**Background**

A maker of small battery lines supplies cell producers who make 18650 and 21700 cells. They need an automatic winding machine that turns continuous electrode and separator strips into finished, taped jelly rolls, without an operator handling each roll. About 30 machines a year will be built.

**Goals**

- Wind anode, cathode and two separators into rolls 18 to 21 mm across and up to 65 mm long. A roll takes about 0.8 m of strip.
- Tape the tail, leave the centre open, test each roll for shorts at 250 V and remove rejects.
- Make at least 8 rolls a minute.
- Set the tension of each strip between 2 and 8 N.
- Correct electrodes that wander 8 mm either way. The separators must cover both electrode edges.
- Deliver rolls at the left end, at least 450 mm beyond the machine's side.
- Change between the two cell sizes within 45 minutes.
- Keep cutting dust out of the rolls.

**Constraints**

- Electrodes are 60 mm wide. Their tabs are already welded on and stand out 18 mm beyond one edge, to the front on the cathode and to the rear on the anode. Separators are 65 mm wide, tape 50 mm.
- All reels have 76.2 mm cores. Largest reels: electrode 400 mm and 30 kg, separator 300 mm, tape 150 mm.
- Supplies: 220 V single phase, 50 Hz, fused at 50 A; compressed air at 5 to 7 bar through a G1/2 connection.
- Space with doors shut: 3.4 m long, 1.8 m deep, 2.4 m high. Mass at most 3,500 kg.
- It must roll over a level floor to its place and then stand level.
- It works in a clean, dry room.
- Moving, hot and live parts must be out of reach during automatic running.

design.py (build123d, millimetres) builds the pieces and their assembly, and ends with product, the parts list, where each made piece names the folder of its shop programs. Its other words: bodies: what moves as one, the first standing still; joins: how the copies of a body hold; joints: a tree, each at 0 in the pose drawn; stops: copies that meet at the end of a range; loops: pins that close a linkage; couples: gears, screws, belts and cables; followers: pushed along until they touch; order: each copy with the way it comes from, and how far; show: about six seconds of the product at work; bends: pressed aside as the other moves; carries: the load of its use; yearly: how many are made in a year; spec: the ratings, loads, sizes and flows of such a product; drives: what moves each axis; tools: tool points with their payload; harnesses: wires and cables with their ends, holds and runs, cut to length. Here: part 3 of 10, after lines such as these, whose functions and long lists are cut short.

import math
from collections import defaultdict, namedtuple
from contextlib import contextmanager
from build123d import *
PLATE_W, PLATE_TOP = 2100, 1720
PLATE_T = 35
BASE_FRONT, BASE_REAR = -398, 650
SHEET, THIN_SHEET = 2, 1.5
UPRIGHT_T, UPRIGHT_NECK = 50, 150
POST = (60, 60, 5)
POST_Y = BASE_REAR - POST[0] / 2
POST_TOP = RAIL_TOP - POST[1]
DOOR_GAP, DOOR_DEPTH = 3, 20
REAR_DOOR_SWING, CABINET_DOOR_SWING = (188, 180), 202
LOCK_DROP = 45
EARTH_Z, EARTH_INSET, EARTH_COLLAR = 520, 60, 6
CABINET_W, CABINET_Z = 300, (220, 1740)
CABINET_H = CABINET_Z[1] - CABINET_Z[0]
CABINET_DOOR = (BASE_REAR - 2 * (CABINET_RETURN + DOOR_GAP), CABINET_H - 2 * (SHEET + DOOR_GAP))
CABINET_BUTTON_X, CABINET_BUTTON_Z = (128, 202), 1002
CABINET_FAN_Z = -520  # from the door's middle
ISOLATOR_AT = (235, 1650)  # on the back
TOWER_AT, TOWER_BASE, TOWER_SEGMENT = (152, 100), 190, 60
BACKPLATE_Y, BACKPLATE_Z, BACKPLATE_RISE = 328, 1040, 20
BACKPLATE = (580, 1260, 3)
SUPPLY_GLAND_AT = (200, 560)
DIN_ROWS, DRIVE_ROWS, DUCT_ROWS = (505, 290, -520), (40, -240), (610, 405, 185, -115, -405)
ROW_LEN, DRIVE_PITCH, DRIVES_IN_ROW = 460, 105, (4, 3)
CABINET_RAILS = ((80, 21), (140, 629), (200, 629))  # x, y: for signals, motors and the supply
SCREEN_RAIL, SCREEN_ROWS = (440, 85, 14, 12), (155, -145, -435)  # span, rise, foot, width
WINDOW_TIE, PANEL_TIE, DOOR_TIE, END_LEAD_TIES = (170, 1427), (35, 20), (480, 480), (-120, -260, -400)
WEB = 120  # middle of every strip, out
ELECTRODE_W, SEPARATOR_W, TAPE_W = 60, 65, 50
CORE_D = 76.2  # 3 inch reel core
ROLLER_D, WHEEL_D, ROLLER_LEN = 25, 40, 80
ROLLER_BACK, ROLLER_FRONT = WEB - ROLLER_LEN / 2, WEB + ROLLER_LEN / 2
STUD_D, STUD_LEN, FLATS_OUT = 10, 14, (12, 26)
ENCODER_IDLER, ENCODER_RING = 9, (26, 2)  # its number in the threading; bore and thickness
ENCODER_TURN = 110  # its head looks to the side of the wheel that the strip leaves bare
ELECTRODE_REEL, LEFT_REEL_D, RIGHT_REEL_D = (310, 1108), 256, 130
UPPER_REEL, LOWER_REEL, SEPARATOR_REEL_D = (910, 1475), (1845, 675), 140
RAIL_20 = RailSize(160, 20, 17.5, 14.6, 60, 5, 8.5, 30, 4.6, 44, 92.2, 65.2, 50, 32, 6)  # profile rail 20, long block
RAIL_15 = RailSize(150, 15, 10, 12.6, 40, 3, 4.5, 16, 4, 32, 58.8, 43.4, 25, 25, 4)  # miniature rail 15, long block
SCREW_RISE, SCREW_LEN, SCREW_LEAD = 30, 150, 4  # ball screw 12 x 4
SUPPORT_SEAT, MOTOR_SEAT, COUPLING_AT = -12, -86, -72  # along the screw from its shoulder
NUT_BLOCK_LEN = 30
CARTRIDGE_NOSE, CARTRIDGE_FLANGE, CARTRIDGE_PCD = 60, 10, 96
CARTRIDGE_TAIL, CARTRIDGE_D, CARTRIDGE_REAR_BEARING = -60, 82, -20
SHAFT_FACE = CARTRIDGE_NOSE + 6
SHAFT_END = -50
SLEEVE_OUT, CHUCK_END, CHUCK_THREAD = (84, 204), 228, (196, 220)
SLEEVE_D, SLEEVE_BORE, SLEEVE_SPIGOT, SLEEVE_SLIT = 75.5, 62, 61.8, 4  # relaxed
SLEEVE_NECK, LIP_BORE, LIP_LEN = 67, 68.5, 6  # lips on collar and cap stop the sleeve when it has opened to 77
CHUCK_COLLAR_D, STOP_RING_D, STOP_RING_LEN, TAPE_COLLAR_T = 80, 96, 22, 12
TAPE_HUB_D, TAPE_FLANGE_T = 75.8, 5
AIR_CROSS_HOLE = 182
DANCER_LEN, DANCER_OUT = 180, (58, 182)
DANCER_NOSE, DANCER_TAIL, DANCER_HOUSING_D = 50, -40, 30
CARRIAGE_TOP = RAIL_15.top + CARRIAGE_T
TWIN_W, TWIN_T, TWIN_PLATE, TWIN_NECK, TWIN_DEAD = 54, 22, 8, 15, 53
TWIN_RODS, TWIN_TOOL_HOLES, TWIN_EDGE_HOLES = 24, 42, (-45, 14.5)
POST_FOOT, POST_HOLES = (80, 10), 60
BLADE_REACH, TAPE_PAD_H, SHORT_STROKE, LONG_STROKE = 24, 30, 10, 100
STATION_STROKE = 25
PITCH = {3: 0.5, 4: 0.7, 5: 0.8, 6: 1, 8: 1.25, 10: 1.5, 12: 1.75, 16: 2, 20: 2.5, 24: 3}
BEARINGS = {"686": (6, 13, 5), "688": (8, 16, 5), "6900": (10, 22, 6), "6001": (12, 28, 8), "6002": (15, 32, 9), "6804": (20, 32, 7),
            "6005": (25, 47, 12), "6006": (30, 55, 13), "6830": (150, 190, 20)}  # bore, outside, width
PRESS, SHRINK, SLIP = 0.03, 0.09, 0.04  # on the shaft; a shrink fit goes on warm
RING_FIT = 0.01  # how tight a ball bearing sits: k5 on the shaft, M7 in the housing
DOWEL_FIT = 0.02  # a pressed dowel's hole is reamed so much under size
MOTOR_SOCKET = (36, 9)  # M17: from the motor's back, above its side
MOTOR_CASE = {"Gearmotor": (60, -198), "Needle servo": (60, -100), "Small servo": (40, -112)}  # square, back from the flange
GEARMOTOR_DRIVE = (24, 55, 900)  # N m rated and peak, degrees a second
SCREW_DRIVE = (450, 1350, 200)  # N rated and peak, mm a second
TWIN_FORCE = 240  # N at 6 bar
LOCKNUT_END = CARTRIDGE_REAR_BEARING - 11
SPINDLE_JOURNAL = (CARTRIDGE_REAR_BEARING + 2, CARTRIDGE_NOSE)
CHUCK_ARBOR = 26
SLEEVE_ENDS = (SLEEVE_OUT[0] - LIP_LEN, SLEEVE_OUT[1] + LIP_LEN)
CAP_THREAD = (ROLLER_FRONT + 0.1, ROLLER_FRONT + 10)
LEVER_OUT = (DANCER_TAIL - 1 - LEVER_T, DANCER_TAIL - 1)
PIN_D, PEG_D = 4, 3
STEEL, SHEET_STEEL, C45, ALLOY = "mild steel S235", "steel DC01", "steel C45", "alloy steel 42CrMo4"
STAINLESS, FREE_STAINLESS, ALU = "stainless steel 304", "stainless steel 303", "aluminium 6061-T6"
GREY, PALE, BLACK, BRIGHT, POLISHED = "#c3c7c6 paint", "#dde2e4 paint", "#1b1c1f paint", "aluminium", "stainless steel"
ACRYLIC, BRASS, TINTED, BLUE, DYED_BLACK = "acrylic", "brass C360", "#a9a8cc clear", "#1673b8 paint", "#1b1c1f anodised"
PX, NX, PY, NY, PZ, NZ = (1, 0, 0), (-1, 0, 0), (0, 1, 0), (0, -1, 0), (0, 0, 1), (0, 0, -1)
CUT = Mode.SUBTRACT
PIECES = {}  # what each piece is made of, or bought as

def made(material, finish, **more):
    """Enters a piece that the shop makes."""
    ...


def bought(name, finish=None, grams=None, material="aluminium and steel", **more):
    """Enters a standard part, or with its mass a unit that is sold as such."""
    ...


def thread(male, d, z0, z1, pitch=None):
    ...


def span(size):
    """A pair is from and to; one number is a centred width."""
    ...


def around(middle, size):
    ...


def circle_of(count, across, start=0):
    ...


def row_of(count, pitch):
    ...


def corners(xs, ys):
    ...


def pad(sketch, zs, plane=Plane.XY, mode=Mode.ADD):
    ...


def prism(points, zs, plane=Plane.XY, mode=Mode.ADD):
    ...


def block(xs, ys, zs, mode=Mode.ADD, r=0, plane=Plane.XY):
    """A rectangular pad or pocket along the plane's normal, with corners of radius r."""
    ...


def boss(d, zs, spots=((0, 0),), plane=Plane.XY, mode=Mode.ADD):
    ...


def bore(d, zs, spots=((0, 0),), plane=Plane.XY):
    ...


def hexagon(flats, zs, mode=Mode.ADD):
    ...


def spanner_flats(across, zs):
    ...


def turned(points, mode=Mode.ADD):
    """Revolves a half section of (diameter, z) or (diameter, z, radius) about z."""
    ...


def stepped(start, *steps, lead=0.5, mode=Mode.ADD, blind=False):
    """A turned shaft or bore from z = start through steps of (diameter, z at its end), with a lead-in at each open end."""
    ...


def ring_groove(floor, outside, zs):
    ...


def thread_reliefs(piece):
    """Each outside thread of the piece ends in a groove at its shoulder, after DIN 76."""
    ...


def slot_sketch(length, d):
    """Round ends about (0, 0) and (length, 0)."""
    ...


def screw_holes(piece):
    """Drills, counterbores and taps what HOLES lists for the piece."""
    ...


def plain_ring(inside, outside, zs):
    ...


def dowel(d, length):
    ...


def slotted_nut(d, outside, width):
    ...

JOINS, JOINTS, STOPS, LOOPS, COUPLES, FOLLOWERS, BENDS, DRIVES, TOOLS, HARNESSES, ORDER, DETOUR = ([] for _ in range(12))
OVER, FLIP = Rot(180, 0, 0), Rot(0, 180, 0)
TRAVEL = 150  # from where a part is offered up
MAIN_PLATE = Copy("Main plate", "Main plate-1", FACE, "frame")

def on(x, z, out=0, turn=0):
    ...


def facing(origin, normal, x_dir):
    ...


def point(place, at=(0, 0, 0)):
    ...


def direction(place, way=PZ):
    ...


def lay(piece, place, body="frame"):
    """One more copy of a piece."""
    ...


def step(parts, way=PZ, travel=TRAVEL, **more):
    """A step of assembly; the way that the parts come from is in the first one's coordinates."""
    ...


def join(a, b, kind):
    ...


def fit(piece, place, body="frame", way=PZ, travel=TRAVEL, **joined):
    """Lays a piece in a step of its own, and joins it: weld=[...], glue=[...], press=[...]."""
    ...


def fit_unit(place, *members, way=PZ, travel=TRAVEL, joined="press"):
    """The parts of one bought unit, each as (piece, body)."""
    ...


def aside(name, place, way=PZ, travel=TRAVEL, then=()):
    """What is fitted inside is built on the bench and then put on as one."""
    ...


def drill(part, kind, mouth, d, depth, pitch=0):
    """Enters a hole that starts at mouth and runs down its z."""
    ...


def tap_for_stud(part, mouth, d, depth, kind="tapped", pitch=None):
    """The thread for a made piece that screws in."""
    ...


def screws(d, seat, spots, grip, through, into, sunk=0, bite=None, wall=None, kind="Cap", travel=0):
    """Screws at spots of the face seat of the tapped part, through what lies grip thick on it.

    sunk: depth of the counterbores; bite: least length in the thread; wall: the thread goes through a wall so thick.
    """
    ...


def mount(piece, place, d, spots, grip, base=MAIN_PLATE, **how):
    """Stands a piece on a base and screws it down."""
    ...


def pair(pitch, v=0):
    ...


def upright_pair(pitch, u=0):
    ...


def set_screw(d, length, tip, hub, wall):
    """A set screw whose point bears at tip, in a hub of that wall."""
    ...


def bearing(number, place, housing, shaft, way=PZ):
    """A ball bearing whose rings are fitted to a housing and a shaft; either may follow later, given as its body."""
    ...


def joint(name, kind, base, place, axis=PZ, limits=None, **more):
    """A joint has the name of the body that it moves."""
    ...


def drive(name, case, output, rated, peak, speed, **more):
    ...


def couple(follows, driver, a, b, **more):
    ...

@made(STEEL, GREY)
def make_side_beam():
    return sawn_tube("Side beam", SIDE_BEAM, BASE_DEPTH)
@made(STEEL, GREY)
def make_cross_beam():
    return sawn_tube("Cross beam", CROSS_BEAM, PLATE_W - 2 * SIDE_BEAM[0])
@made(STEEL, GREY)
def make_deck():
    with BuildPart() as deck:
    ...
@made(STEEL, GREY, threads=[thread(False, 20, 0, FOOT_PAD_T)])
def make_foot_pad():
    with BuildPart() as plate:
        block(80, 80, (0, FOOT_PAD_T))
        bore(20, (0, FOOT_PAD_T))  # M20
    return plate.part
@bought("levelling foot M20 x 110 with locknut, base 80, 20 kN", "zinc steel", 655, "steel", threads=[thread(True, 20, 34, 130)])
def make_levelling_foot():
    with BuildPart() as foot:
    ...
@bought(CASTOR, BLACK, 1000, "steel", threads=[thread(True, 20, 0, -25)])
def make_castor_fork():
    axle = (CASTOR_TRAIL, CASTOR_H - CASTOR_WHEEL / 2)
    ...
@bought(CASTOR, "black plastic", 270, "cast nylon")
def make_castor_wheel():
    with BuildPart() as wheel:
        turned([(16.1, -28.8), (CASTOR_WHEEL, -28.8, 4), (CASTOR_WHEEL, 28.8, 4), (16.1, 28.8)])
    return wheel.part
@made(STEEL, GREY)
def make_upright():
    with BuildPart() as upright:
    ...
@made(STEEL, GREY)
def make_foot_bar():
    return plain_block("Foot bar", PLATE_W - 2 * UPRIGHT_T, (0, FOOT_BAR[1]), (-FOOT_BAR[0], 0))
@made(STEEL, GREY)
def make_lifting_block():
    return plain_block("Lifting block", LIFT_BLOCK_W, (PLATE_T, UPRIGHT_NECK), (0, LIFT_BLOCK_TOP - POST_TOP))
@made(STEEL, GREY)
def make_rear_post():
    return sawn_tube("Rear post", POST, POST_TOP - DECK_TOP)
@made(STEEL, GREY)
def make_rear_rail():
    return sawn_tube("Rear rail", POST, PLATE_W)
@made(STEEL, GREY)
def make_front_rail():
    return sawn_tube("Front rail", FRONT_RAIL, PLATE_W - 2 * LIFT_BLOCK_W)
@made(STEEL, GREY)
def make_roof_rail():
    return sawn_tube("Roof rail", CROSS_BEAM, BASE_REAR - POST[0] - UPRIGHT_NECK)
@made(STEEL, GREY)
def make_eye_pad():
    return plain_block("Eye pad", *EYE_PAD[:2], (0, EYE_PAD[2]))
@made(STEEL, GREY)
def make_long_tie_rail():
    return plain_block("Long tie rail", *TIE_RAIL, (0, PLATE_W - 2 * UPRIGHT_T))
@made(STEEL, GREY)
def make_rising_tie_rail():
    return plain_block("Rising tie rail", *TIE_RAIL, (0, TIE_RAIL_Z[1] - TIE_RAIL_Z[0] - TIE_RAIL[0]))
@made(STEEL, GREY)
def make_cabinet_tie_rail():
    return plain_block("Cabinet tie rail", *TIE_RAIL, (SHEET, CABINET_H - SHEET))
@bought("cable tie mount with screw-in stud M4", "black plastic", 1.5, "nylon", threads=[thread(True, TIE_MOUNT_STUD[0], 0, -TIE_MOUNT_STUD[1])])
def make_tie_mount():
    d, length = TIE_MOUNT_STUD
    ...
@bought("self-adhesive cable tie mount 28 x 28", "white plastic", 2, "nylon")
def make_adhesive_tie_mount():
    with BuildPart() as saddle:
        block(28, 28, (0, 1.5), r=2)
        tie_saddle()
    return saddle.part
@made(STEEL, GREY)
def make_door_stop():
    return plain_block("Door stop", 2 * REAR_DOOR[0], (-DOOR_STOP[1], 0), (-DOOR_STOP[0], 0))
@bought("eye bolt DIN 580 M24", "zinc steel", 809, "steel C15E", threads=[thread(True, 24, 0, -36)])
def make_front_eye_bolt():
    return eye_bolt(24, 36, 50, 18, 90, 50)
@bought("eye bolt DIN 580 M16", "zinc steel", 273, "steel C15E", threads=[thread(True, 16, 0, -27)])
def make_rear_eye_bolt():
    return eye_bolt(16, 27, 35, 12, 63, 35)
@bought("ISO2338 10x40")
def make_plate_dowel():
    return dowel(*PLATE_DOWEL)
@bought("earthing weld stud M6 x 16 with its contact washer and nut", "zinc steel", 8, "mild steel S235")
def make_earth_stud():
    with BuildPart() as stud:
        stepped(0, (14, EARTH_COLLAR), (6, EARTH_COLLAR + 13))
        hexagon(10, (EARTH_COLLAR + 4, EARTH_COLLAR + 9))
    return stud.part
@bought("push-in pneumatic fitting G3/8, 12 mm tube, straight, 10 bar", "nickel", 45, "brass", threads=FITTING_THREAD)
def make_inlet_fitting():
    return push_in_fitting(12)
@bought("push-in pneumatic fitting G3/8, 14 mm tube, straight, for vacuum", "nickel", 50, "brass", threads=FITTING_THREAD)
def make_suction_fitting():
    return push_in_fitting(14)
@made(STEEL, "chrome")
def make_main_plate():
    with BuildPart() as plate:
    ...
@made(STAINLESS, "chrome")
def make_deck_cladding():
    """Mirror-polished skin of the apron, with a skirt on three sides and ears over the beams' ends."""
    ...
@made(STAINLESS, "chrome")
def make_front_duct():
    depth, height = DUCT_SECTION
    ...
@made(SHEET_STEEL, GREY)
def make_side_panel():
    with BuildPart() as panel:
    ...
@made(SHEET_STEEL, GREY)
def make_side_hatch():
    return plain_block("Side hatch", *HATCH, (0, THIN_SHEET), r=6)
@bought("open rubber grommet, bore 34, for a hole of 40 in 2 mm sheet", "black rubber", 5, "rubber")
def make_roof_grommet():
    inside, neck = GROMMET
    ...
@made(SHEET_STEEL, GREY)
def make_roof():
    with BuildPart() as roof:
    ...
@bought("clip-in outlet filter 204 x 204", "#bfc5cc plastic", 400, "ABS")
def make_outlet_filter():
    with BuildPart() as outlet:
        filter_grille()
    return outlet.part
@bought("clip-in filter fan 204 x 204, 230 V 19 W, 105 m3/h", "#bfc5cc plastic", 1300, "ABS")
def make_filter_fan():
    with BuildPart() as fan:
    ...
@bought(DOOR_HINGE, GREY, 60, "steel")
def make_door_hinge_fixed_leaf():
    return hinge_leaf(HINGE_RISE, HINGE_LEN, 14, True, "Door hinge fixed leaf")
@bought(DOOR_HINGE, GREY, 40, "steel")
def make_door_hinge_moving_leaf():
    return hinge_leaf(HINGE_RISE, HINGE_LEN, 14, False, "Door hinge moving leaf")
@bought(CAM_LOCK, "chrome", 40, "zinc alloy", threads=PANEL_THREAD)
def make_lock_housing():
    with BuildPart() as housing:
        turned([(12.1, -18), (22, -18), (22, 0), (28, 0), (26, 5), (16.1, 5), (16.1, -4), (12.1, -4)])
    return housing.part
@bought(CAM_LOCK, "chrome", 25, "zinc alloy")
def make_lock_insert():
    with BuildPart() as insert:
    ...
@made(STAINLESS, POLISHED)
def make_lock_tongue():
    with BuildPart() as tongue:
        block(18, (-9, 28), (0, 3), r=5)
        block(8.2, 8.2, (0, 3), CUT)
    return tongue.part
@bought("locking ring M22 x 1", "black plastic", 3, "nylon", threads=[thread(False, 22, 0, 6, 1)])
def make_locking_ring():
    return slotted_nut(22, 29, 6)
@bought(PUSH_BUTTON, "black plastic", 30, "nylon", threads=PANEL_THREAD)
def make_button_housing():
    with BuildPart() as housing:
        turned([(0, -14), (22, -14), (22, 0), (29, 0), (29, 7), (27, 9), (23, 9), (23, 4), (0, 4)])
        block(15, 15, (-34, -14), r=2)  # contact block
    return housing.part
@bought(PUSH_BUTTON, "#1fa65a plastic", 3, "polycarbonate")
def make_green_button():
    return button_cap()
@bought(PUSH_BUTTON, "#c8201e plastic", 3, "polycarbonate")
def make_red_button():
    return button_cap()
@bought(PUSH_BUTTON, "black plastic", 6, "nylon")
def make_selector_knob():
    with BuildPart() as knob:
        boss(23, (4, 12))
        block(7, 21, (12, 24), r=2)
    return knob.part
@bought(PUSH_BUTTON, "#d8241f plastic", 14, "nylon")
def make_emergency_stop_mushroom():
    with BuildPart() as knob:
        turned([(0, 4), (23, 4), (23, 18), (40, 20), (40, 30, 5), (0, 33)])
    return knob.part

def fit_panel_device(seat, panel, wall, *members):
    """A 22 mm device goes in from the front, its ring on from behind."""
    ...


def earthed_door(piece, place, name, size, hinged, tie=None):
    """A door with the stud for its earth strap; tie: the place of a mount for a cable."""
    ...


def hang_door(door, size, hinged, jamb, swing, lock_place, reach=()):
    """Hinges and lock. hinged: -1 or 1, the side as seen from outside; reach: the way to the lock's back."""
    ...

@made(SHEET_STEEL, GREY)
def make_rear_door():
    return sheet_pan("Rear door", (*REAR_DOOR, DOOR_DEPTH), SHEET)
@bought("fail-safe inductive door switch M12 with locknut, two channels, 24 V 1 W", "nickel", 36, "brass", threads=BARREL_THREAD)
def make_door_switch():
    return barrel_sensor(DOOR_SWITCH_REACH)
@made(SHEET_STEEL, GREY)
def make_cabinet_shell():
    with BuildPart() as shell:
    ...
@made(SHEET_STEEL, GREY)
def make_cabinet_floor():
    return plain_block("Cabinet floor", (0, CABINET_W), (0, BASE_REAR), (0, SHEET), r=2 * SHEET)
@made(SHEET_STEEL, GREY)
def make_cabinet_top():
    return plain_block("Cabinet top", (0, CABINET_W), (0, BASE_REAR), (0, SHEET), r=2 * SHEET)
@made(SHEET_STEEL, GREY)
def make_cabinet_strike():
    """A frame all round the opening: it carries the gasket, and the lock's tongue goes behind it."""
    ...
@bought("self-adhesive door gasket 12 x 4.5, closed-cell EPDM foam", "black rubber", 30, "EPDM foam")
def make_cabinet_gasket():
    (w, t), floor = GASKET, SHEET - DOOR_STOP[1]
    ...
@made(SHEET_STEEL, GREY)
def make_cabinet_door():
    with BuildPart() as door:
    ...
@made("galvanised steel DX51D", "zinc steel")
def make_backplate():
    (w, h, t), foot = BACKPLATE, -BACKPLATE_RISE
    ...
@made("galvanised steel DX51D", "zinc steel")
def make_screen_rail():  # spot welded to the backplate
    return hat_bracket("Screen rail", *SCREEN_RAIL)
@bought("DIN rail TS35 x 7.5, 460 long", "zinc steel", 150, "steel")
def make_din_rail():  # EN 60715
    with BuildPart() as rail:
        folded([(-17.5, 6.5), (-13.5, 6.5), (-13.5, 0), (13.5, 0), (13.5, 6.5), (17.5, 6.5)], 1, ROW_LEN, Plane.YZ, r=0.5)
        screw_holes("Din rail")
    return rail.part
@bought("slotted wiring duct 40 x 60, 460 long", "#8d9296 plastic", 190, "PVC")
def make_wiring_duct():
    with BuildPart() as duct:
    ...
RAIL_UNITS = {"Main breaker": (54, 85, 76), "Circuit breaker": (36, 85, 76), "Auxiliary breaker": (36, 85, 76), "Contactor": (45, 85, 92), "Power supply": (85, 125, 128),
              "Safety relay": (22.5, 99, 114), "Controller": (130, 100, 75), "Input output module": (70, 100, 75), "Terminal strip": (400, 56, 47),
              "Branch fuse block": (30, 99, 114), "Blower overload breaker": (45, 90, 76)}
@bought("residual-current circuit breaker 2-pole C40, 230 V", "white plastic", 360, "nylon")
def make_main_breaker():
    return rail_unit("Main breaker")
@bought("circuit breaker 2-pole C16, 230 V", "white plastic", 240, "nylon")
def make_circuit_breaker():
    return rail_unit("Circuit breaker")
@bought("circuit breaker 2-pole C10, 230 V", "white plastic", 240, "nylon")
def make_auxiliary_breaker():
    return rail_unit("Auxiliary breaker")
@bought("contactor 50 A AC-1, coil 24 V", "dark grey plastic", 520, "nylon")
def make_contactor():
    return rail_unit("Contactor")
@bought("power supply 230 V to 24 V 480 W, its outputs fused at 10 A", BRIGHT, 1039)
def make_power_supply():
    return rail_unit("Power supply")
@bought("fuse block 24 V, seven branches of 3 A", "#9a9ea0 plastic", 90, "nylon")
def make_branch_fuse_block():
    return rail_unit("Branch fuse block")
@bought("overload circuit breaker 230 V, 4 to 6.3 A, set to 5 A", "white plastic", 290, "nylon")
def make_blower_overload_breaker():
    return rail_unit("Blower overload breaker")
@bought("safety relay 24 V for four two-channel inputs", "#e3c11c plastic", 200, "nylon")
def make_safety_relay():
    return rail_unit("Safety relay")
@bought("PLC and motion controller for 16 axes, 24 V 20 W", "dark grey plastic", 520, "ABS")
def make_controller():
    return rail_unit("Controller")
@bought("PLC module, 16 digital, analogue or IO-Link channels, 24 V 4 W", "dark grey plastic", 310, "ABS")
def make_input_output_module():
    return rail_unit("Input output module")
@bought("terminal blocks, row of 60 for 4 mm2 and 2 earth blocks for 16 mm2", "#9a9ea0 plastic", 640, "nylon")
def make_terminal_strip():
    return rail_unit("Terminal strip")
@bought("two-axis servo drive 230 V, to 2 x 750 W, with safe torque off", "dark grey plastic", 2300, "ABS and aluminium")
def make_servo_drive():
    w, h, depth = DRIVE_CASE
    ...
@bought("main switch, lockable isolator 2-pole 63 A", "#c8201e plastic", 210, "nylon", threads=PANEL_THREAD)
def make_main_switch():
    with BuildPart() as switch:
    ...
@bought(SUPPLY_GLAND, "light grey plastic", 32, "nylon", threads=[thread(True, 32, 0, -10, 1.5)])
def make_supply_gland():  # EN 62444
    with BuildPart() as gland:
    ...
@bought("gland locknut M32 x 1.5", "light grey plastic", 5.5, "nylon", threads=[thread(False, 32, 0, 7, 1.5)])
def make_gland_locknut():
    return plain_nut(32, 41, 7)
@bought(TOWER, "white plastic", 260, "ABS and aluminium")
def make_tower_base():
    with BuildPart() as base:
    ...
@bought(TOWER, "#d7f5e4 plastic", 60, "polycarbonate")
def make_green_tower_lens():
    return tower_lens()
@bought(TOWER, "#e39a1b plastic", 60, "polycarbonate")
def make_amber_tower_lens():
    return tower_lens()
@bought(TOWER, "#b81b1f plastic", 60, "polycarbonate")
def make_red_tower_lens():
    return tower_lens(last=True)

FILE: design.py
def fit_cabinet(frame):
    corner, wall = Pos(PLATE_W, 0, CABINET_Z[0]), facing((PLATE_W, 0, 0), PX, PY)
    middle = wall * Pos(BASE_REAR / 2, sum(CABINET_Z) / 2, CABINET_W)
    with aside("cabinet", corner, PX):
        shell = fit("Cabinet shell", corner)
        strike = fit("Cabinet strike", middle * Pos(0, 0, -DOOR_DEPTH), way=PY, travel=CABINET_H, weld=[shell])
        for z in (EARTH_Z, EARTH_Z + EARTH_INSET):  # for the supply, and for the door's strap
            fit("Earth stud", facing((PLATE_W + CABINET_W - EARTH_INSET, BASE_REAR - SHEET, z), NY, PX), weld=[shell])
        floor = fit("Cabinet floor", corner, way=NZ, weld=[shell])
        ties = [fit("Cabinet tie rail", corner * Pos(x, y), travel=CABINET_H, weld=[floor]) for x, y in CABINET_RAILS]
        top = fit("Cabinet top", corner * Pos(0, 0, CABINET_H - SHEET), weld=[shell, *ties])
    heights = (CABINET_Z[0] + 80, POST_TOP - 40)
    screws(8, wall, [(UPRIGHT_NECK - 40, z) for z in heights], SHEET, shell, frame.uprights[1], bite=15)
    screws(8, wall, [(POST_Y - 12, heights[0])], SHEET, shell, frame.posts[1], bite=15, wall=POST[2])
    drill(floor, "plain", fit("Supply gland", corner * Pos(*SUPPLY_GLAND_AT) * OVER).place, 32.2, SHEET)
    fit("Gland locknut", corner * Pos(*SUPPLY_GLAND_AT, SHEET))
    for x, cap in zip(CABINET_BUTTON_X, ("Green button", "Red button")):
        fit_panel_device(on(PLATE_W + x, CABINET_BUTTON_Z), shell, SHEET, "Button housing", cap)
    board = wall * Pos(BACKPLATE_Y, BACKPLATE_Z, SHEET + BACKPLATE_RISE)
    rows = (["Main breaker", *["Circuit breaker"] * 2, *["Auxiliary breaker"] * 2, "Contactor", "Safety relay", "Power supply", "Branch fuse block"],
            ["Controller", *["Input output module"] * 3, "Blower overload breaker"], ["Terminal strip"])
    with aside("switchgear", board):
        plate = fit("Backplate", board)
        for z in SCREEN_ROWS:
            fit("Screen rail", board * Pos(0, z), weld=[plate])
        for z, units in zip(DIN_ROWS, rows):
            rail, x = fit("Din rail", board * Pos(0, z)), 30 - ROW_LEN / 2
            screws(5, rail.place, pair(ROW_LEN - 24), 1, rail, plate, bite=6, wall=BACKPLATE[2], kind="Button")
            for piece in units:
                fit(piece, rail.place * Pos(x + RAIL_UNITS[piece][0] / 2, 0), snap=[rail])
                x += RAIL_UNITS[piece][0] + 5
        for z in DUCT_ROWS:
            mount("Wiring duct", board * Pos(0, z), 4, pair(ROW_LEN - 60), 2, plate, bite=6, wall=BACKPLATE[2], kind="Button")
        for z, count in zip(DRIVE_ROWS, DRIVES_IN_ROW):
            for x in row_of(count, DRIVE_PITCH):
                mount("Servo drive", board * Pos(x, z), 5, upright_pair(156), 5, plate, bite=6, wall=BACKPLATE[2])
    front, rear = around(BACKPLATE_Y, BACKPLATE[0] - 22)
    heights = around(BACKPLATE_Z - 50, BACKPLATE[1] - 220)
    screws(8, wall, [(front, z) for z in heights], SHEET + BACKPLATE[2], [plate, shell], frame.uprights[1], bite=15)
    screws(8, wall, [(rear, z) for z in heights], SHEET + BACKPLATE[2], [plate, shell], frame.posts[1], bite=15, wall=POST[2])
    fit_panel_device(facing((PLATE_W + ISOLATOR_AT[0], BASE_REAR, ISOLATOR_AT[1]), PY, NX), shell, SHEET, "Main switch")
    fit("Cabinet gasket", strike.place, glue=[strike])
    door = earthed_door("Cabinet door", middle * FLIP, "cabinet door", CABINET_DOOR, 1, facing((PLATE_W + CABINET_W - SHEET, *DOOR_TIE), NX, NY))
    lock_y = LOCK_DROP - CABINET_DOOR[0] / 2
    hang_door(door, CABINET_DOOR, 1, shell, CABINET_DOOR_SWING, Pos(lock_y, 0) * Rot(0, 0, 90), [(0, -lock_y, CABINET_FAN_Z), (TRAVEL, 0, 0)])
    fit("Filter fan", middle * Pos(0, CABINET_FAN_Z), door.body, snap=[door])
    fit("Outlet filter", middle * Pos(0, -CABINET_FAN_Z), door.body, snap=[door])
    seat = corner * Pos(*TOWER_AT, CABINET_H)
    tower = [lay("Tower base", seat)]
    tower += [lay(f"{colour} tower lens", seat * Pos(0, 0, TOWER_BASE + k * TOWER_SEGMENT)) for k, colour in enumerate(("Green", "Amber", "Red"))]
    step(tower)
    for lower, upper in zip(tower, tower[1:]):
        join(upper, lower, "press")
    drill(top, "plain", seat, 14, SHEET)
    screws(4, seat, circle_of(3, 54, 90), 4, tower[0], top, bite=4, wall=SHEET, kind="Button")


# ---------------------------------------------------------------- Motors, rails, ball screws and cylinders

def motor_body(piece, z1, pcd):
    """Stator, encoder cap and the M17 socket of its one cable, with the corners grooved for the screws."""
    square, z0 = MOTOR_CASE[piece]
    block(square, square, (z0 + 22, z1), r=square / 8)
    block(square - 3, square - 3, (z0, z0 + 22), r=square / 5)
    block(22, around(z0 + MOTOR_SOCKET[0], 22), (-square / 2 - 3, 0), r=3, plane=Plane.XZ)
    boss(17, (-square / 2 - MOTOR_SOCKET[1], 0), [(0, z0 + MOTOR_SOCKET[0])], Plane.XZ)
    bore(square / 8 + 4, (z0, z1), circle_of(4, pcd, 45) + circle_of(4, pcd + 6, 45))


def motor_flange(piece, square, t, spigot, shaft_d):
    block(square, square, (-t, 0), r=square / 10)
    boss(spigot[0] - SLIP, (0, spigot[1]))
    bore(shaft_d + 0.1, (-20.1, spigot[1]))
    screw_holes(piece)


def motor_shaft(d, length, key=None):
    with BuildPart() as shaft:
        stepped(-20, (d, length))
        if key:
            block((0, d / 2 + 2), 5, key)  # key DIN 6885 5 x 5
    return shaft.part


SMALL_SERVO, NEEDLE_SERVO = "servo motor 40, 230 V 100 W, 0.32 N m, with holding brake", "servo motor 60, 230 V 400 W, 1.27 N m"
GEARMOTOR = "servo motor 60, 230 V 400 W, with planetary gearbox 20:1"


@bought(SMALL_SERVO, BLACK, 640)
def make_small_servo():
    with BuildPart() as motor:
        motor_body("Small servo", -5, 46)
        motor_flange("Small servo", 40, 5, (30, 2.5), 8)
    return motor.part


@bought(SMALL_SERVO, "steel", 20, "steel")
def make_small_servo_shaft():
    return motor_shaft(8, 25)


@bought(NEEDLE_SERVO, BLACK, 1235)
def make_needle_servo():
    with BuildPart() as motor:
        motor_body("Needle servo", -7.5, 70)
        motor_flange("Needle servo", 60, 7.5, (50, 3), 14)
    return motor.part


@bought(NEEDLE_SERVO, "steel", 65, "steel")
def make_needle_servo_shaft():
    return motor_shaft(14, 30, (8, 28))


@bought(GEARMOTOR, BLACK, 2680)
def make_gearmotor():
    with BuildPart() as motor:
        boss(58, (-70, -6))
        motor_body("Gearmotor", -70, 70)
        motor_flange("Gearmotor", 60, 6, (50, 7), 16)
    return motor.part


@bought(GEARMOTOR, "steel", 90, "steel")
def make_gearmotor_shaft():
    return motor_shaft(16 - SLIP, 37, (10, 26))


def rail_section(size, play=0):
    half, waist, groove = size.width / 2 + play, size.waist / 2 + play, 0.62 * size.height
    slope = half - waist
    side = [(half, 0), (half, groove - slope - 0.5), (waist, groove - 0.5), (waist, groove + 0.5), (half, groove + slope + 0.5), (half, size.height + play)]
    return side + [(-y, z) for y, z in side[::-1]]


def guide_rail(piece, size):
    with BuildPart() as rail:
        prism(rail_section(size), size.length, Plane.YZ)
        screw_holes(piece)
    return rail.part


def guide_block(piece, size):
    with BuildPart() as runner:
        block(size.steel, size.block_w, (size.gap, size.top))
        block(size.block_len, size.block_w - 1, (size.gap, size.top - 0.6))  # end caps and wipers
        prism(rail_section(size, 0.05), size.block_len, Plane.YZ, CUT)
        screw_holes(piece)
    return runner.part


@bought("profile rail guide 20", "steel", 354, "bearing steel")
def make_guide_rail():
    return guide_rail("Guide rail", RAIL_20)


@bought("profile rail guide 20", "steel", 390, "bearing steel")
def make_guide_block():
    return guide_block("Guide block", RAIL_20)


@bought("miniature rail guide 15", "steel", 159, "bearing steel")
def make_feeder_rail():
    return guide_rail("Feeder rail", RAIL_15)


@bought("miniature rail guide 15", "steel", 92, "bearing steel")
def make_miniature_block():
    return guide_block("Miniature block", RAIL_15)


def fit_rail(family, size, seat, base, body, station):
    """The rail is screwed down, then its block is run on from the +x end."""
    holes = [(x, 0) for x in row_of(round(size.length / size.pitch), size.pitch)]
    mount(f"{family} rail", seat, size.screw, holes, size.height, base, sunk=size.sink, bite=6)
    return fit("Guide block" if size == RAIL_20 else "Miniature block", seat * Pos(station, 0), body, PX, size.length / 2 - station + size.block_len)


def screw_to_blocks(size, blocks, table, grip, sunk):
    for runner in blocks:
        screws(size.screw, runner.place * Pos(0, 0, size.top), corners(size.along, size.across), grip, table, runner, sunk, size.deep - 1, size.deep)


BALL_SCREW, SCREW_SUPPORT = "ball screw 12 x 4, 150 long", "fixed-side support unit FK10"
ALONG_X = facing((0, 0, 0), PX, PY)


@bought(BALL_SCREW, "steel", 160, "bearing steel")
def make_ball_screw():
    with BuildPart() as screw:
        stepped(-51, (8, -36), (10, 0), (12, SCREW_LEN))
    return screw.part


@bought(BALL_SCREW, "steel", 137, "bearing steel")
def make_ball_nut():
    with BuildPart() as nut:
        stepped(0, (40, 10), (24 - SLIP, 40))
        for side in (-1, 1):
            block(40, (15 * side, 20 * side), (0, 10), CUT)
        bore(12.1, (0, 40))
        screw_holes("Ball nut")
    return nut.part


@bought(SCREW_SUPPORT, "blackened steel", 160, "steel")
def make_screw_support():
    with BuildPart() as support:
        block(42, 42, (0, 10), r=6)
        boss(34 - SLIP, (-17, 0))
        bore(16.1, (-17, 10))
        screw_holes("Screw support")
    return support.part


@bought(SCREW_SUPPORT, "steel", 30, "steel")
def make_screw_support_sleeve():
    return plain_ring(10, 16, (-35 - SUPPORT_SEAT, -SUPPORT_SEAT))


@bought("bellows coupling 2 N m, 25 x 32, bore 8, with clamp hubs", BRIGHT, 30, "aluminium")
def make_coupling():
    with BuildPart() as coupling:
        stepped(0, (25, 12), (19, 20), (25, 32))
        bore(8, (0, 32))
    return coupling.part


@made(ALU, BRIGHT)
def make_screw_bracket():
    with BuildPart() as bracket:
        block((MOTOR_SEAT, SUPPORT_SEAT), 76, (0, 8), r=5)
        for xs, seat in (((MOTOR_SEAT, MOTOR_SEAT + 10), 30), ((SUPPORT_SEAT - 14, SUPPORT_SEAT), 34)):
            block(xs, 46, (0, 54))
            bore(seat, xs, [(0, SCREW_RISE)], Plane.YZ)
        screw_holes("Screw bracket")
    return bracket.part


def fit_screw_drive(slide, seat, base, nut_at, holder):
    """Servo, coupling and ball screw along the seat's x; gives the holder of the nut."""
    rotor, axis = f"{slide} screw", seat * Pos(0, 0, SCREW_RISE) * ALONG_X
    with aside(f"{slide} drive", seat):
        bracket = fit("Screw bracket", seat)
        support, sleeve = fit_unit(axis * Pos(0, 0, SUPPORT_SEAT), ("Screw support", "frame"), ("Screw support sleeve", rotor))
        screws(4, support.place, circle_of(4, 42, 45), 10, support, bracket)
        screw, nut = lay("Ball screw", axis, rotor), lay("Ball nut", axis * Pos(0, 0, nut_at), slide)
        step([screw, nut])
        join(screw, sleeve, "press")
        coupling = fit("Coupling", axis * Pos(0, 0, COUPLING_AT), rotor, NZ, clamp=[screw])
        motor, shaft = fit_unit(axis * Pos(0, 0, MOTOR_SEAT), ("Small servo", "frame"), ("Small servo shaft", rotor), way=NZ)
        join(coupling, shaft, "clamp")
        screws(4, motor.place * OVER, circle_of(2, 46, 45), 5, motor, bracket, wall=10, travel=TRAVEL)
        part = fit(holder, seat * Pos(nut_at + 10 + NUT_BLOCK_LEN / 2, 0), slide, PX)
        screws(4, nut.place * Pos(0, 0, 10) * OVER, circle_of(2, 32, 30), 10, nut, part)
    screws(6, seat, upright_pair(61, (MOTOR_SEAT + SUPPORT_SEAT) / 2), 8, bracket, base, travel=60)
    joint(rotor, "hinge", "frame", axis)
    couple(rotor, slide, screw, nut, ratio=-360 / SCREW_LEAD, unit=True)
    drive(slide, motor, shaft, *SCREW_DRIVE, brake=True)
    return part


def round_barrel(stroke):  # ISO 6432, bore 16, about its mounting shoulder
    end = -68 - stroke
    with BuildPart() as barrel:
        stepped(end, (16, end + 14), (20, end + 28), (17.3, -14), (20, 0), (16, 17))
        boss(9, (-20, 0), upright_pair((end + 21, -7)), Plane.XZ)  # M5 flow controls
        bore(16, (-24.2 - stroke, -13.8))
        bore(6.1, (-14, 17))
    return barrel.part


def round_rod(stroke):  # about the start of its thread
    with BuildPart() as rod:
        stepped(-46 - stroke, (15.9, -36 - stroke), (6, 16))
    return rod.part


NOSE_THREAD, ROD_THREAD = [thread(True, 16, 0, 17, 1.5)], [thread(True, 6, 0, 16)]
DANCER_CYLINDER, REJECT_CYLINDER = "low-friction air cylinder ISO 6432 16 x 25", "air cylinder ISO 6432 16 x 100 with position switch"


@bought(DANCER_CYLINDER, POLISHED, 62, threads=NOSE_THREAD)
def make_dancer_cylinder():
    return round_barrel(STATION_STROKE)


@bought(DANCER_CYLINDER, "chrome", 24, "stainless steel", threads=ROD_THREAD)
def make_dancer_cylinder_rod():
    return round_rod(STATION_STROKE)


@bought(REJECT_CYLINDER, POLISHED, 80, threads=NOSE_THREAD)
def make_reject_cylinder():
    return round_barrel(LONG_STROKE)


@bought(REJECT_CYLINDER, "chrome", 38, "stainless steel", threads=ROD_THREAD)
def make_reject_cylinder_rod():
    return round_rod(LONG_STROKE)


TWIN_SIZES = {10: "Short", 25: "Medium", 50: "Long", 100: "Extra long"}


def twin_name(stroke):
    return f"twin-rod air cylinder 16 x {stroke} with flow controls and two-point position switch"


def twin_body(stroke):
    """The stroke runs along x; the body is wide along z."""
    end, rods = -TWIN_NECK - TWIN_DEAD - stroke, upright_pair(TWIN_RODS)
    with BuildPart() as body:
        block(TWIN_T, TWIN_W, (end, -TWIN_NECK), r=1.5, plane=Plane.YZ)
        for z in span(TWIN_RODS):
            block((end, -TWIN_NECK), (TWIN_T / 2 - 1.5, TWIN_T), around(z, 4), CUT)  # switch grooves
        block((end, end + 28), (TWIN_T / 2 - 1.5, TWIN_T / 2 + 3.5), around(TWIN_RODS / 2, 4))  # position switch
        boss(10, (end - 14, end), rods, Plane.YZ)  # M5 flow controls
        bore(4, (end - 14, end - 6), rods, Plane.YZ)
        bore(8.1, (-TWIN_NECK - stroke - 25.1, -TWIN_NECK), rods, Plane.YZ)
        screw_holes(f"{TWIN_SIZES[stroke]} cylinder")
    return body.part


def twin_rods(stroke):
    with BuildPart() as rods:
        block(TWIN_T - 2, TWIN_W - 1, (-TWIN_PLATE, 0), r=1.5, plane=Plane.YZ)
        boss(8, (-TWIN_NECK - stroke - 25, -TWIN_PLATE), upright_pair(TWIN_RODS), Plane.YZ)
        screw_holes(f"{TWIN_SIZES[stroke]} cylinder rods")
    return rods.part


@bought(twin_name(10), BRIGHT, 190)
def make_short_cylinder():
    return twin_body(10)


@bought(twin_name(10), "chrome", 60)
def make_short_cylinder_rods():
    return twin_rods(10)


@bought(twin_name(25), BRIGHT, 225)
def make_medium_cylinder():
    return twin_body(25)


@bought(twin_name(25), "chrome", 70)
def make_medium_cylinder_rods():
    return twin_rods(25)


@bought(twin_name(50), BRIGHT, 290)
def make_long_cylinder():
    return twin_body(50)


@bought(twin_name(50), "chrome", 90)
def make_long_cylinder_rods():
    return twin_rods(50)


@bought(twin_name(100), BRIGHT, 420)
def make_extra_long_cylinder():
    return twin_body(100)


@bought(twin_name(100), "chrome", 130)
def make_extra_long_cylinder_rods():
    return twin_rods(100)


def cylinder_post(piece, height):
    (length, t), web = POST_FOOT, 20
    with BuildPart() as post:
        prism([(-length / 2, 0), (length / 2, 0), (length / 2, t), (web, t, 4), (web, height), (-web, height), (-web, t, 4), (-length / 2, t)],
              TWIN_T, Plane.XZ)
        screw_holes(piece)
    return post.part


POST_HEIGHTS = {"Tall post": WEB - TWIN_W / 2, "Low post": WEB - TWIN_W / 2 - CARRIAGE_TOP}


@made(ALU, BRIGHT)
def make_tall_post():
    return cylinder_post("Tall post", POST_HEIGHTS["Tall post"])


@made(ALU, DYED_BLACK)
def make_low_post():
    return cylinder_post("Low post", POST_HEIGHTS["Low post"])


@contextmanager
def twin_slide(name, stroke, face, base=MAIN_PLATE, post=None, out=0, over=False, back=0):
    """A twin-rod cylinder with the tool that is fitted inside, on edge on a post, or else flat on the base with its y up.

    face: the tool face with the rods in; out: how far they stand out as drawn; over: the switch lies on the other side;
    back: it is set down so far behind its place, and slid forward.
    """
    middle, spread = TWIN_EDGE_HOLES
    seat = face * (Pos(middle, 0, -TWIN_W / 2 - POST_HEIGHTS[post]) if post else facing((middle, -TWIN_T / 2, 0), PY, PX))
    stand = mount(post, seat, 5, pair(POST_HOLES), POST_FOOT[1], base) if post else base
    with aside(name, face, NX, back, [direction(seat, (0, 0, TRAVEL))]) if back else aside(name, seat):
        body = lay(f"{TWIN_SIZES[stroke]} cylinder", face * Rot(180 * over, 0, 0), base.body)
        rods = lay(f"{TWIN_SIZES[stroke]} cylinder rods", face * Pos(out, 0), name)
        step([body, rods])
        yield rods
    if post:
        screws(4, face * Pos(middle, 0, -TWIN_W / 2), [(-12, -spread / 2), (12, spread / 2)], TWIN_W, body, stand)
    else:
        screws(4, seat, upright_pair(TWIN_TOOL_HOLES), TWIN_T, body, stand)
    joint(name, "slide", base.body, face, PX, (-out, stroke - out))
    drive(name, body, rods, TWIN_FORCE, TWIN_FORCE, 300)


def fit_tool(piece, rods, grip, sunk=0, over=False):
    tool = fit(piece, rods.place * Rot(180 * over, 0, 0), rods.body, PX)
    screws(4, rods.place * ALONG_X, upright_pair(TWIN_TOOL_HOLES), grip, tool, rods, sunk, wall=TWIN_PLATE, travel=60)
    return tool


# ---------------------------------------------------------------- Unwinding: spindles, chucks, idlers, dancers and edge guides

@made(C45, "nickel")
def make_spindle_housing():
    _, seat, width = BEARINGS["6005"]
    with BuildPart() as housing:
        stepped(CARTRIDGE_TAIL, (CARTRIDGE_D - SLIP, 0), (CARTRIDGE_PCD + 14, CARTRIDGE_FLANGE), (60, CARTRIDGE_NOSE), lead=1)
        stepped(CARTRIDGE_TAIL, (50, CARTRIDGE_REAR_BEARING), (seat - RING_FIT, CARTRIDGE_REAR_BEARING + width), (seat - 5, CARTRIDGE_NOSE - width),
                (seat - RING_FIT, CARTRIDGE_NOSE), mode=CUT)
        screw_holes("Spindle housing")
    return housing.part


SPINDLE_THREAD = thread(True, 25, SPINDLE_JOURNAL[0], LOCKNUT_END, 1.5)


def spindle_shaft(piece, *nose):
    """The cartridge's shaft, keyed for the gearmotor; the steps of its nose follow the shoulder."""
    stepped(SHAFT_END, (22.5, LOCKNUT_END), (25, SPINDLE_JOURNAL[0]), (25 + RING_FIT, SPINDLE_JOURNAL[1]), (31, SHAFT_FACE), *nose)
    stepped(SHAFT_END, (16, CARTRIDGE_TAIL + 39), mode=CUT, blind=True)
    pad(Pos(0, SHAFT_END) * Rot(0, 0, 90) * slot_sketch(16, 5), (0, 13), Plane.YZ, CUT)
    thread_reliefs(piece)
    screw_holes(piece)


@bought("locknut KMK5, M25 x 1.5, with locking insert and screw", "blackened steel", 36, "steel", threads=[thread(False, 25, 0, 9, 1.5)])
def make_spindle_locknut():
    return slotted_nut(25, 38, 9)


@made(C45, "steel")
def make_spindle_spacer():
    """The nut clamps both inner rings through it, so the balls carry none of its force."""
    d, _, width = BEARINGS["6005"]
    return plain_ring(d + 0.2, 31, (CARTRIDGE_REAR_BEARING + width, CARTRIDGE_NOSE - width))

def fit_spindle(name, piece, seat, base=MAIN_PLATE, limits=None):
    drill(base, "plain", seat, CARTRIDGE_D, PLATE_T)
    with aside(f"{name} spindle", seat, travel=2 * TRAVEL):
        housing = fit("Spindle housing", seat, base.body)
        _, ring = bearing("6005", seat * Pos(0, 0, CARTRIDGE_NOSE - 12), housing, name)
        shaft = fit(piece, seat, name, press=[ring])
        fit("Spindle spacer", seat, name, NZ)
        bearing("6005", seat * Pos(0, 0, CARTRIDGE_REAR_BEARING), housing, shaft, NZ)
        fit("Spindle locknut", seat * Pos(0, 0, CARTRIDGE_REAR_BEARING) * OVER, name)
        motor, output = fit_unit(seat * Pos(0, 0, CARTRIDGE_TAIL), ("Gearmotor", base.body), ("Gearmotor shaft", name), way=NZ)
        screws(5, motor.place * OVER, circle_of(4, 70, 45), 6, motor, housing)
    screws(6, seat, circle_of(3, CARTRIDGE_PCD, 60), CARTRIDGE_FLANGE, housing, base)
    joint(name, "hinge", base.body, seat, limits=limits)
    drive(name, motor, output, *GEARMOTOR_DRIVE)
    return shaft


@made(C45, "steel", threads=[SPINDLE_THREAD, thread(True, 20, *CHUCK_THREAD)])
def make_reel_shaft():
    with BuildPart() as shaft:
        spindle_shaft("Reel shaft", (CHUCK_ARBOR + PRESS, SLEEVE_OUT[0] + 6), (CHUCK_ARBOR - 1, CHUCK_THREAD[0]), (20, CHUCK_THREAD[1]))
        bore(5 - PITCH[5], (AIR_CROSS_HOLE - 3, CHUCK_THREAD[1]))  # air way from the valve to the bladder
        bore(3, (0, CHUCK_ARBOR), [(0, AIR_CROSS_HOLE)], Plane.YZ)
    return shaft.part


@bought("air shaft filling valve M5, with release pin", "brass", 4, "brass", threads=[thread(True, 5, 0, -6)])
def make_chuck_valve():
    with BuildPart() as valve:
        stepped(-6, (5, 0), (7, 7.5))
        hexagon(8, (0, 5))
        bore(2.5, (-6, 7.5))
    return valve.part


@made(ALU, BRIGHT)
def make_chuck_collar():
    with BuildPart() as collar:
        stepped(SHAFT_FACE, (CHUCK_COLLAR_D, SLEEVE_OUT[0]), (SLEEVE_SPIGOT, SLEEVE_OUT[0] + 6))
        ring_groove(SLEEVE_SPIGOT, LIP_BORE, (SLEEVE_ENDS[0], SLEEVE_OUT[0]))
        bore(CHUCK_ARBOR, (SHAFT_FACE, SLEEVE_OUT[0] + 6))
        screw_holes("Chuck collar")
    return collar.part


@bought("ISO2338 3x10")
def make_drive_peg():
    return dowel(PEG_D, 10)


def setting_ring(piece, inside, length):
    with BuildPart() as ring:
        stepped(0, (STOP_RING_D, length), lead=1)
        stepped(0, (inside + 0.1, length), mode=CUT)
        screw_holes(piece)
    return ring.part


@made(ALU, BRIGHT)
def make_reel_stop_ring():
    """Is set to the reel's width, so that the strip runs on the web line."""
    return setting_ring("Reel stop ring", CHUCK_COLLAR_D, STOP_RING_LEN)


def fit_setting_ring(piece, place, body, d):
    ring = fit(piece, place, body, travel=180)
    set_screw(5, 8, place * radial(90, TAPE_COLLAR_T / 2, d / 2), ring, (STOP_RING_D - d) / 2)


@bought("air shaft bladder 62 x 106", "black rubber", 90, "nitrile rubber")
def make_chuck_bladder():
    z0, z1, lip = SLEEVE_OUT[0] + 6, CHUCK_THREAD[0], CHUCK_ARBOR - 1.6  # its lips grip the shaft
    with BuildPart() as bladder:
        turned([(lip, z0), (SLEEVE_BORE, z0, 5), (SLEEVE_BORE, z1, 5), (lip, z1), (lip, z1 - 3), (SLEEVE_BORE - 6, z1 - 3, 2),
                (SLEEVE_BORE - 6, z0 + 3, 2), (lip, z0 + 3)])
    return bladder.part


@made(ALU, BRIGHT)
def make_chuck_sleeve():
    """A spring ring: one slit runs right through, so the bladder opens it against the core, and it closes again by itself.

    Only its thin necks bend, and these are captive under the lips of collar and cap.
    """
    (back, front), (start, end) = SLEEVE_ENDS, SLEEVE_OUT
    with BuildPart() as sleeve:
        turned([(SLEEVE_BORE, back), (SLEEVE_NECK, back), (SLEEVE_NECK, start + 2, 0.5), (SLEEVE_D, start + 2), (SLEEVE_D, end - 4), (SLEEVE_D - 2, end - 2),
                (SLEEVE_NECK, end - 2, 0.5), (SLEEVE_NECK, front - 0.2), (SLEEVE_BORE, front - 0.2)])
        for angle in (0, 60, 120):
            slit = Pos(0, start + 2) * Rot(0, 0, 90) * slot_sketch(end - start - 4, SLEEVE_SLIT)
            pad(slit, 2 * CORE_D, Plane.XZ.rotated((0, 0, angle)), CUT)
        block(SLEEVE_SLIT, (0, CORE_D), SLEEVE_ENDS, CUT)
    return sleeve.part


@made(ALU, "#dcd51f anodised", threads=[thread(False, 20, CHUCK_THREAD[0], CHUCK_END)])
def make_chuck_cap():
    with BuildPart() as cap:
        stepped(CHUCK_THREAD[0], (SLEEVE_SPIGOT, SLEEVE_OUT[1]), blind=True)
        turned([(0, SLEEVE_OUT[1]), (74, SLEEVE_OUT[1]), (74, CHUCK_END - 6), (68, CHUCK_END), (0, CHUCK_END)])
        ring_groove(SLEEVE_SPIGOT, LIP_BORE, (SLEEVE_OUT[1], SLEEVE_ENDS[1]))
        bore(20, (CHUCK_THREAD[0], CHUCK_END))
    return cap.part


ELECTRODE, SEPARATOR = "#2c2826 plastic", "#f1f1f4 plastic"


@bought("reel of coated cathode, 60 wide", ELECTRODE, 8400, "coated aluminium foil", prop=True)
def make_cathode_reel():
    return plain_ring(CORE_D, LEFT_REEL_D, around(WEB, ELECTRODE_W))


@bought("reel of coated anode, 60 wide", ELECTRODE, 1100, "coated copper foil", prop=True)
def make_anode_reel():
    return plain_ring(CORE_D, RIGHT_REEL_D, around(WEB, ELECTRODE_W))


@bought("reel of separator, 65 wide", SEPARATOR, 420, "polyethylene", prop=True)
def make_separator_reel():
    return plain_ring(CORE_D, SEPARATOR_REEL_D, around(WEB, SEPARATOR_W))


def fit_unwinder(name, at, reel, width, base=MAIN_PLATE, payload=5):
    seat = on(*at)
    shaft = fit_spindle(name, "Reel shaft", seat, base)
    collar, key = fit("Chuck collar", seat, name, travel=180, press=[shaft]), seat * radial(90, SLEEVE_OUT[0] + 3, SLEEVE_BORE / 2)
    drill(collar, "plain", key, PEG_D - DOWEL_FIT, 7.5)
    fit("Drive peg", key * Pos(0, 0, -7.5), name, travel=12, press=[collar])  # drives the sleeve by its open slit
    fit("Chuck bladder", seat, name, press=[shaft])
    drill(shaft, "tapped", fit("Chuck valve", seat * Pos(0, 0, CHUCK_THREAD[1]), name).place, 5, 8, PITCH[5])
    sleeve = fit("Chuck sleeve", seat, name)
    fit("Chuck cap", seat, name)
    fit_setting_ring("Reel stop ring", seat * Pos(0, 0, WEB - width / 2 - STOP_RING_LEN), name, CHUCK_COLLAR_D)
    fit(reel, seat, name)
    TOOLS.append({"on": sleeve.name, "at": point(seat, (0, 0, WEB)), "payload_kg": payload})


STUD_THREAD = thread(True, STUD_D, 0, -STUD_LEN)


@made(FREE_STAINLESS, POLISHED, threads=[STUD_THREAD, thread(True, 6, *CAP_THREAD)])
def make_idler_pin():
    with BuildPart() as pin:
        stepped(-STUD_LEN, (STUD_D, 0), (20, ROLLER_BACK - 1), (10.5, ROLLER_BACK - 0.1), (8 - SLIP, CAP_THREAD[0]), (6, CAP_THREAD[1]))
        spanner_flats(17, FLATS_OUT)
        thread_reliefs("Idler pin")
    return pin.part


def roller(d):
    _, seat, width = BEARINGS["688"]
    stepped(ROLLER_BACK, (d, ROLLER_FRONT))
    stepped(ROLLER_BACK, (seat - RING_FIT, ROLLER_BACK + width), (seat - 2, ROLLER_FRONT - width), (seat - RING_FIT, ROLLER_FRONT), lead=0.3, mode=CUT)


@bought("guide roller 25 x 80, hard anodised, with two built-in ball bearings 8 x 16", BLACK, 80)
def make_idler_roller():
    with BuildPart() as shell:
        stepped(ROLLER_BACK, (ROLLER_D, ROLLER_FRONT))
        stepped(ROLLER_BACK, (8, ROLLER_BACK + 5), (14, ROLLER_FRONT - 5), (8, ROLLER_FRONT), lead=0.2, mode=CUT)
    return shell.part


@made(ALU, BRIGHT)
def make_measuring_wheel():
    d, t = ENCODER_RING
    with BuildPart() as wheel:
        roller(WHEEL_D)
        turned([(d - 4, ROLLER_BACK - t), (d - SLIP, ROLLER_BACK - t), (d - SLIP, ROLLER_BACK), (d - 4, ROLLER_BACK)])  # centres the encoder's ring
    return wheel.part


@bought("magnetic encoder ring 26 x 39 x 2, 64 poles", "black plastic", 6, "ferrite")
def make_encoder_ring():
    return plain_ring(ENCODER_RING[0], WHEEL_D - 1, (ROLLER_BACK - ENCODER_RING[1], ROLLER_BACK))


@bought("encoder read head with clamp for a 20 shaft, 24 V 1 W", "#202226 plastic", 18, "nylon")
def make_encoder_head():
    face = ROLLER_BACK - ENCODER_RING[1] - 0.5
    with BuildPart() as head:
        boss(28, (face - 12, face))
        block(12, (-22, 0), (face - 12, face), r=2)
        bore(20, (face - 12, face))
    return head.part


@made(ALU, BRIGHT)
def make_tape_hub():
    with BuildPart() as hub:
        roller(TAPE_HUB_D)
        turned([(d, WEB - TAPE_W / 2 - z) for d, z in ((WHEEL_D, 0), (STOP_RING_D, 0), (STOP_RING_D, TAPE_FLANGE_T), (WHEEL_D, TAPE_FLANGE_T))])
    return hub.part


@made(ALU, BRIGHT)
def make_tape_collar():
    return setting_ring("Tape collar", TAPE_HUB_D, TAPE_COLLAR_T)


@made(ALU, "#dd3c48 anodised", threads=[thread(False, 6, *CAP_THREAD)])
def make_idler_cap():
    z, d = ROLLER_FRONT + 0.1, ROLLER_D - 1  # the tabs pass over it
    with BuildPart() as cap:
        turned([(0, z), (10.5, z), (10.5, z + 1), (d, z + 1), (d, z + 10.5), (d - 3, z + 12), (0, z + 12)])
        bore(6, (z, z + 12))
    return cap.part


PIECES["Separator idler cap"] = {**PIECES["Idler cap"], "finish": "#3fa7a6 anodised"}
PIECES["Plain idler cap"] = {**PIECES["Idler cap"], "finish": BRIGHT}
PIECES["Bearing 688"] = {"bought": "BEARING 688"}


def fit_roller(name, piece, seat, carrier, way=PZ, measures=False):
    if "bought" in PIECES[piece]:
        shell = fit(piece, seat, name, way)
    else:
        with aside(name, seat, way):
            shell = fit(piece, seat, name)
            for z, side in ((ROLLER_BACK, NZ), (ROLLER_FRONT - BEARINGS["688"][2], PZ)):
                fit("Bearing 688", seat * Pos(0, 0, z), name, side, 20, press=[shell])
            if measures:
                fit("Encoder ring", seat, name, NZ, 20, glue=[shell])
    joint(name, "hinge", carrier, seat * Pos(0, 0, WEB))
    return shell


def fit_idler(name, idler, base, cap="Idler cap", measures=0):
    """measures: the hand of the side, if it has an encoder."""
    x, z, _, d = idler
    seat = on(x, z)
    tap_for_stud(base, seat, STUD_D, STUD_LEN + 3)
    pin = fit("Idler pin", seat, base.body, travel=30)
    if measures:
        fit("Encoder head", seat * Rot(0, 0, measures * ENCODER_TURN), base.body, clamp=[pin])
    shell = fit_roller(name, {ROLLER_D: "Idler roller", WHEEL_D: "Measuring wheel", CORE_D: "Tape hub"}[d], seat, base.body, measures=measures)
    fit(cap if d == ROLLER_D else "Plain idler cap", seat, base.body, travel=30)
    return shell


@made(ALU, DYED_BLACK)
def make_dancer_housing():
    _, seat, width = BEARINGS["6900"]
    with BuildPart() as housing:
        stepped(DANCER_TAIL, (DANCER_HOUSING_D - SLIP, 0), (60, 8), (DANCER_HOUSING_D, DANCER_NOSE))
        spanner_flats(36, (0, 8))
        stepped(DANCER_TAIL, (seat - RING_FIT, DANCER_TAIL + width), (seat - 4, DANCER_NOSE - width), (seat - RING_FIT, DANCER_NOSE), mode=CUT)
        screw_holes("Dancer housing")
    return housing.part


@made(FREE_STAINLESS, POLISHED)
def make_dancer_shaft():
    with BuildPart() as shaft:
        stepped(LEVER_OUT[0], (10 - SLIP, DANCER_TAIL), (10 + RING_FIT, DANCER_NOSE), (13.5, DANCER_OUT[0]), (10 - SLIP, DANCER_OUT[1]))
        for z in (sum(LEVER_OUT) / 2, WEB):
            block((-5, -4.5), 10, around(z, 8), CUT)  # flats for the set screws
    return shaft.part
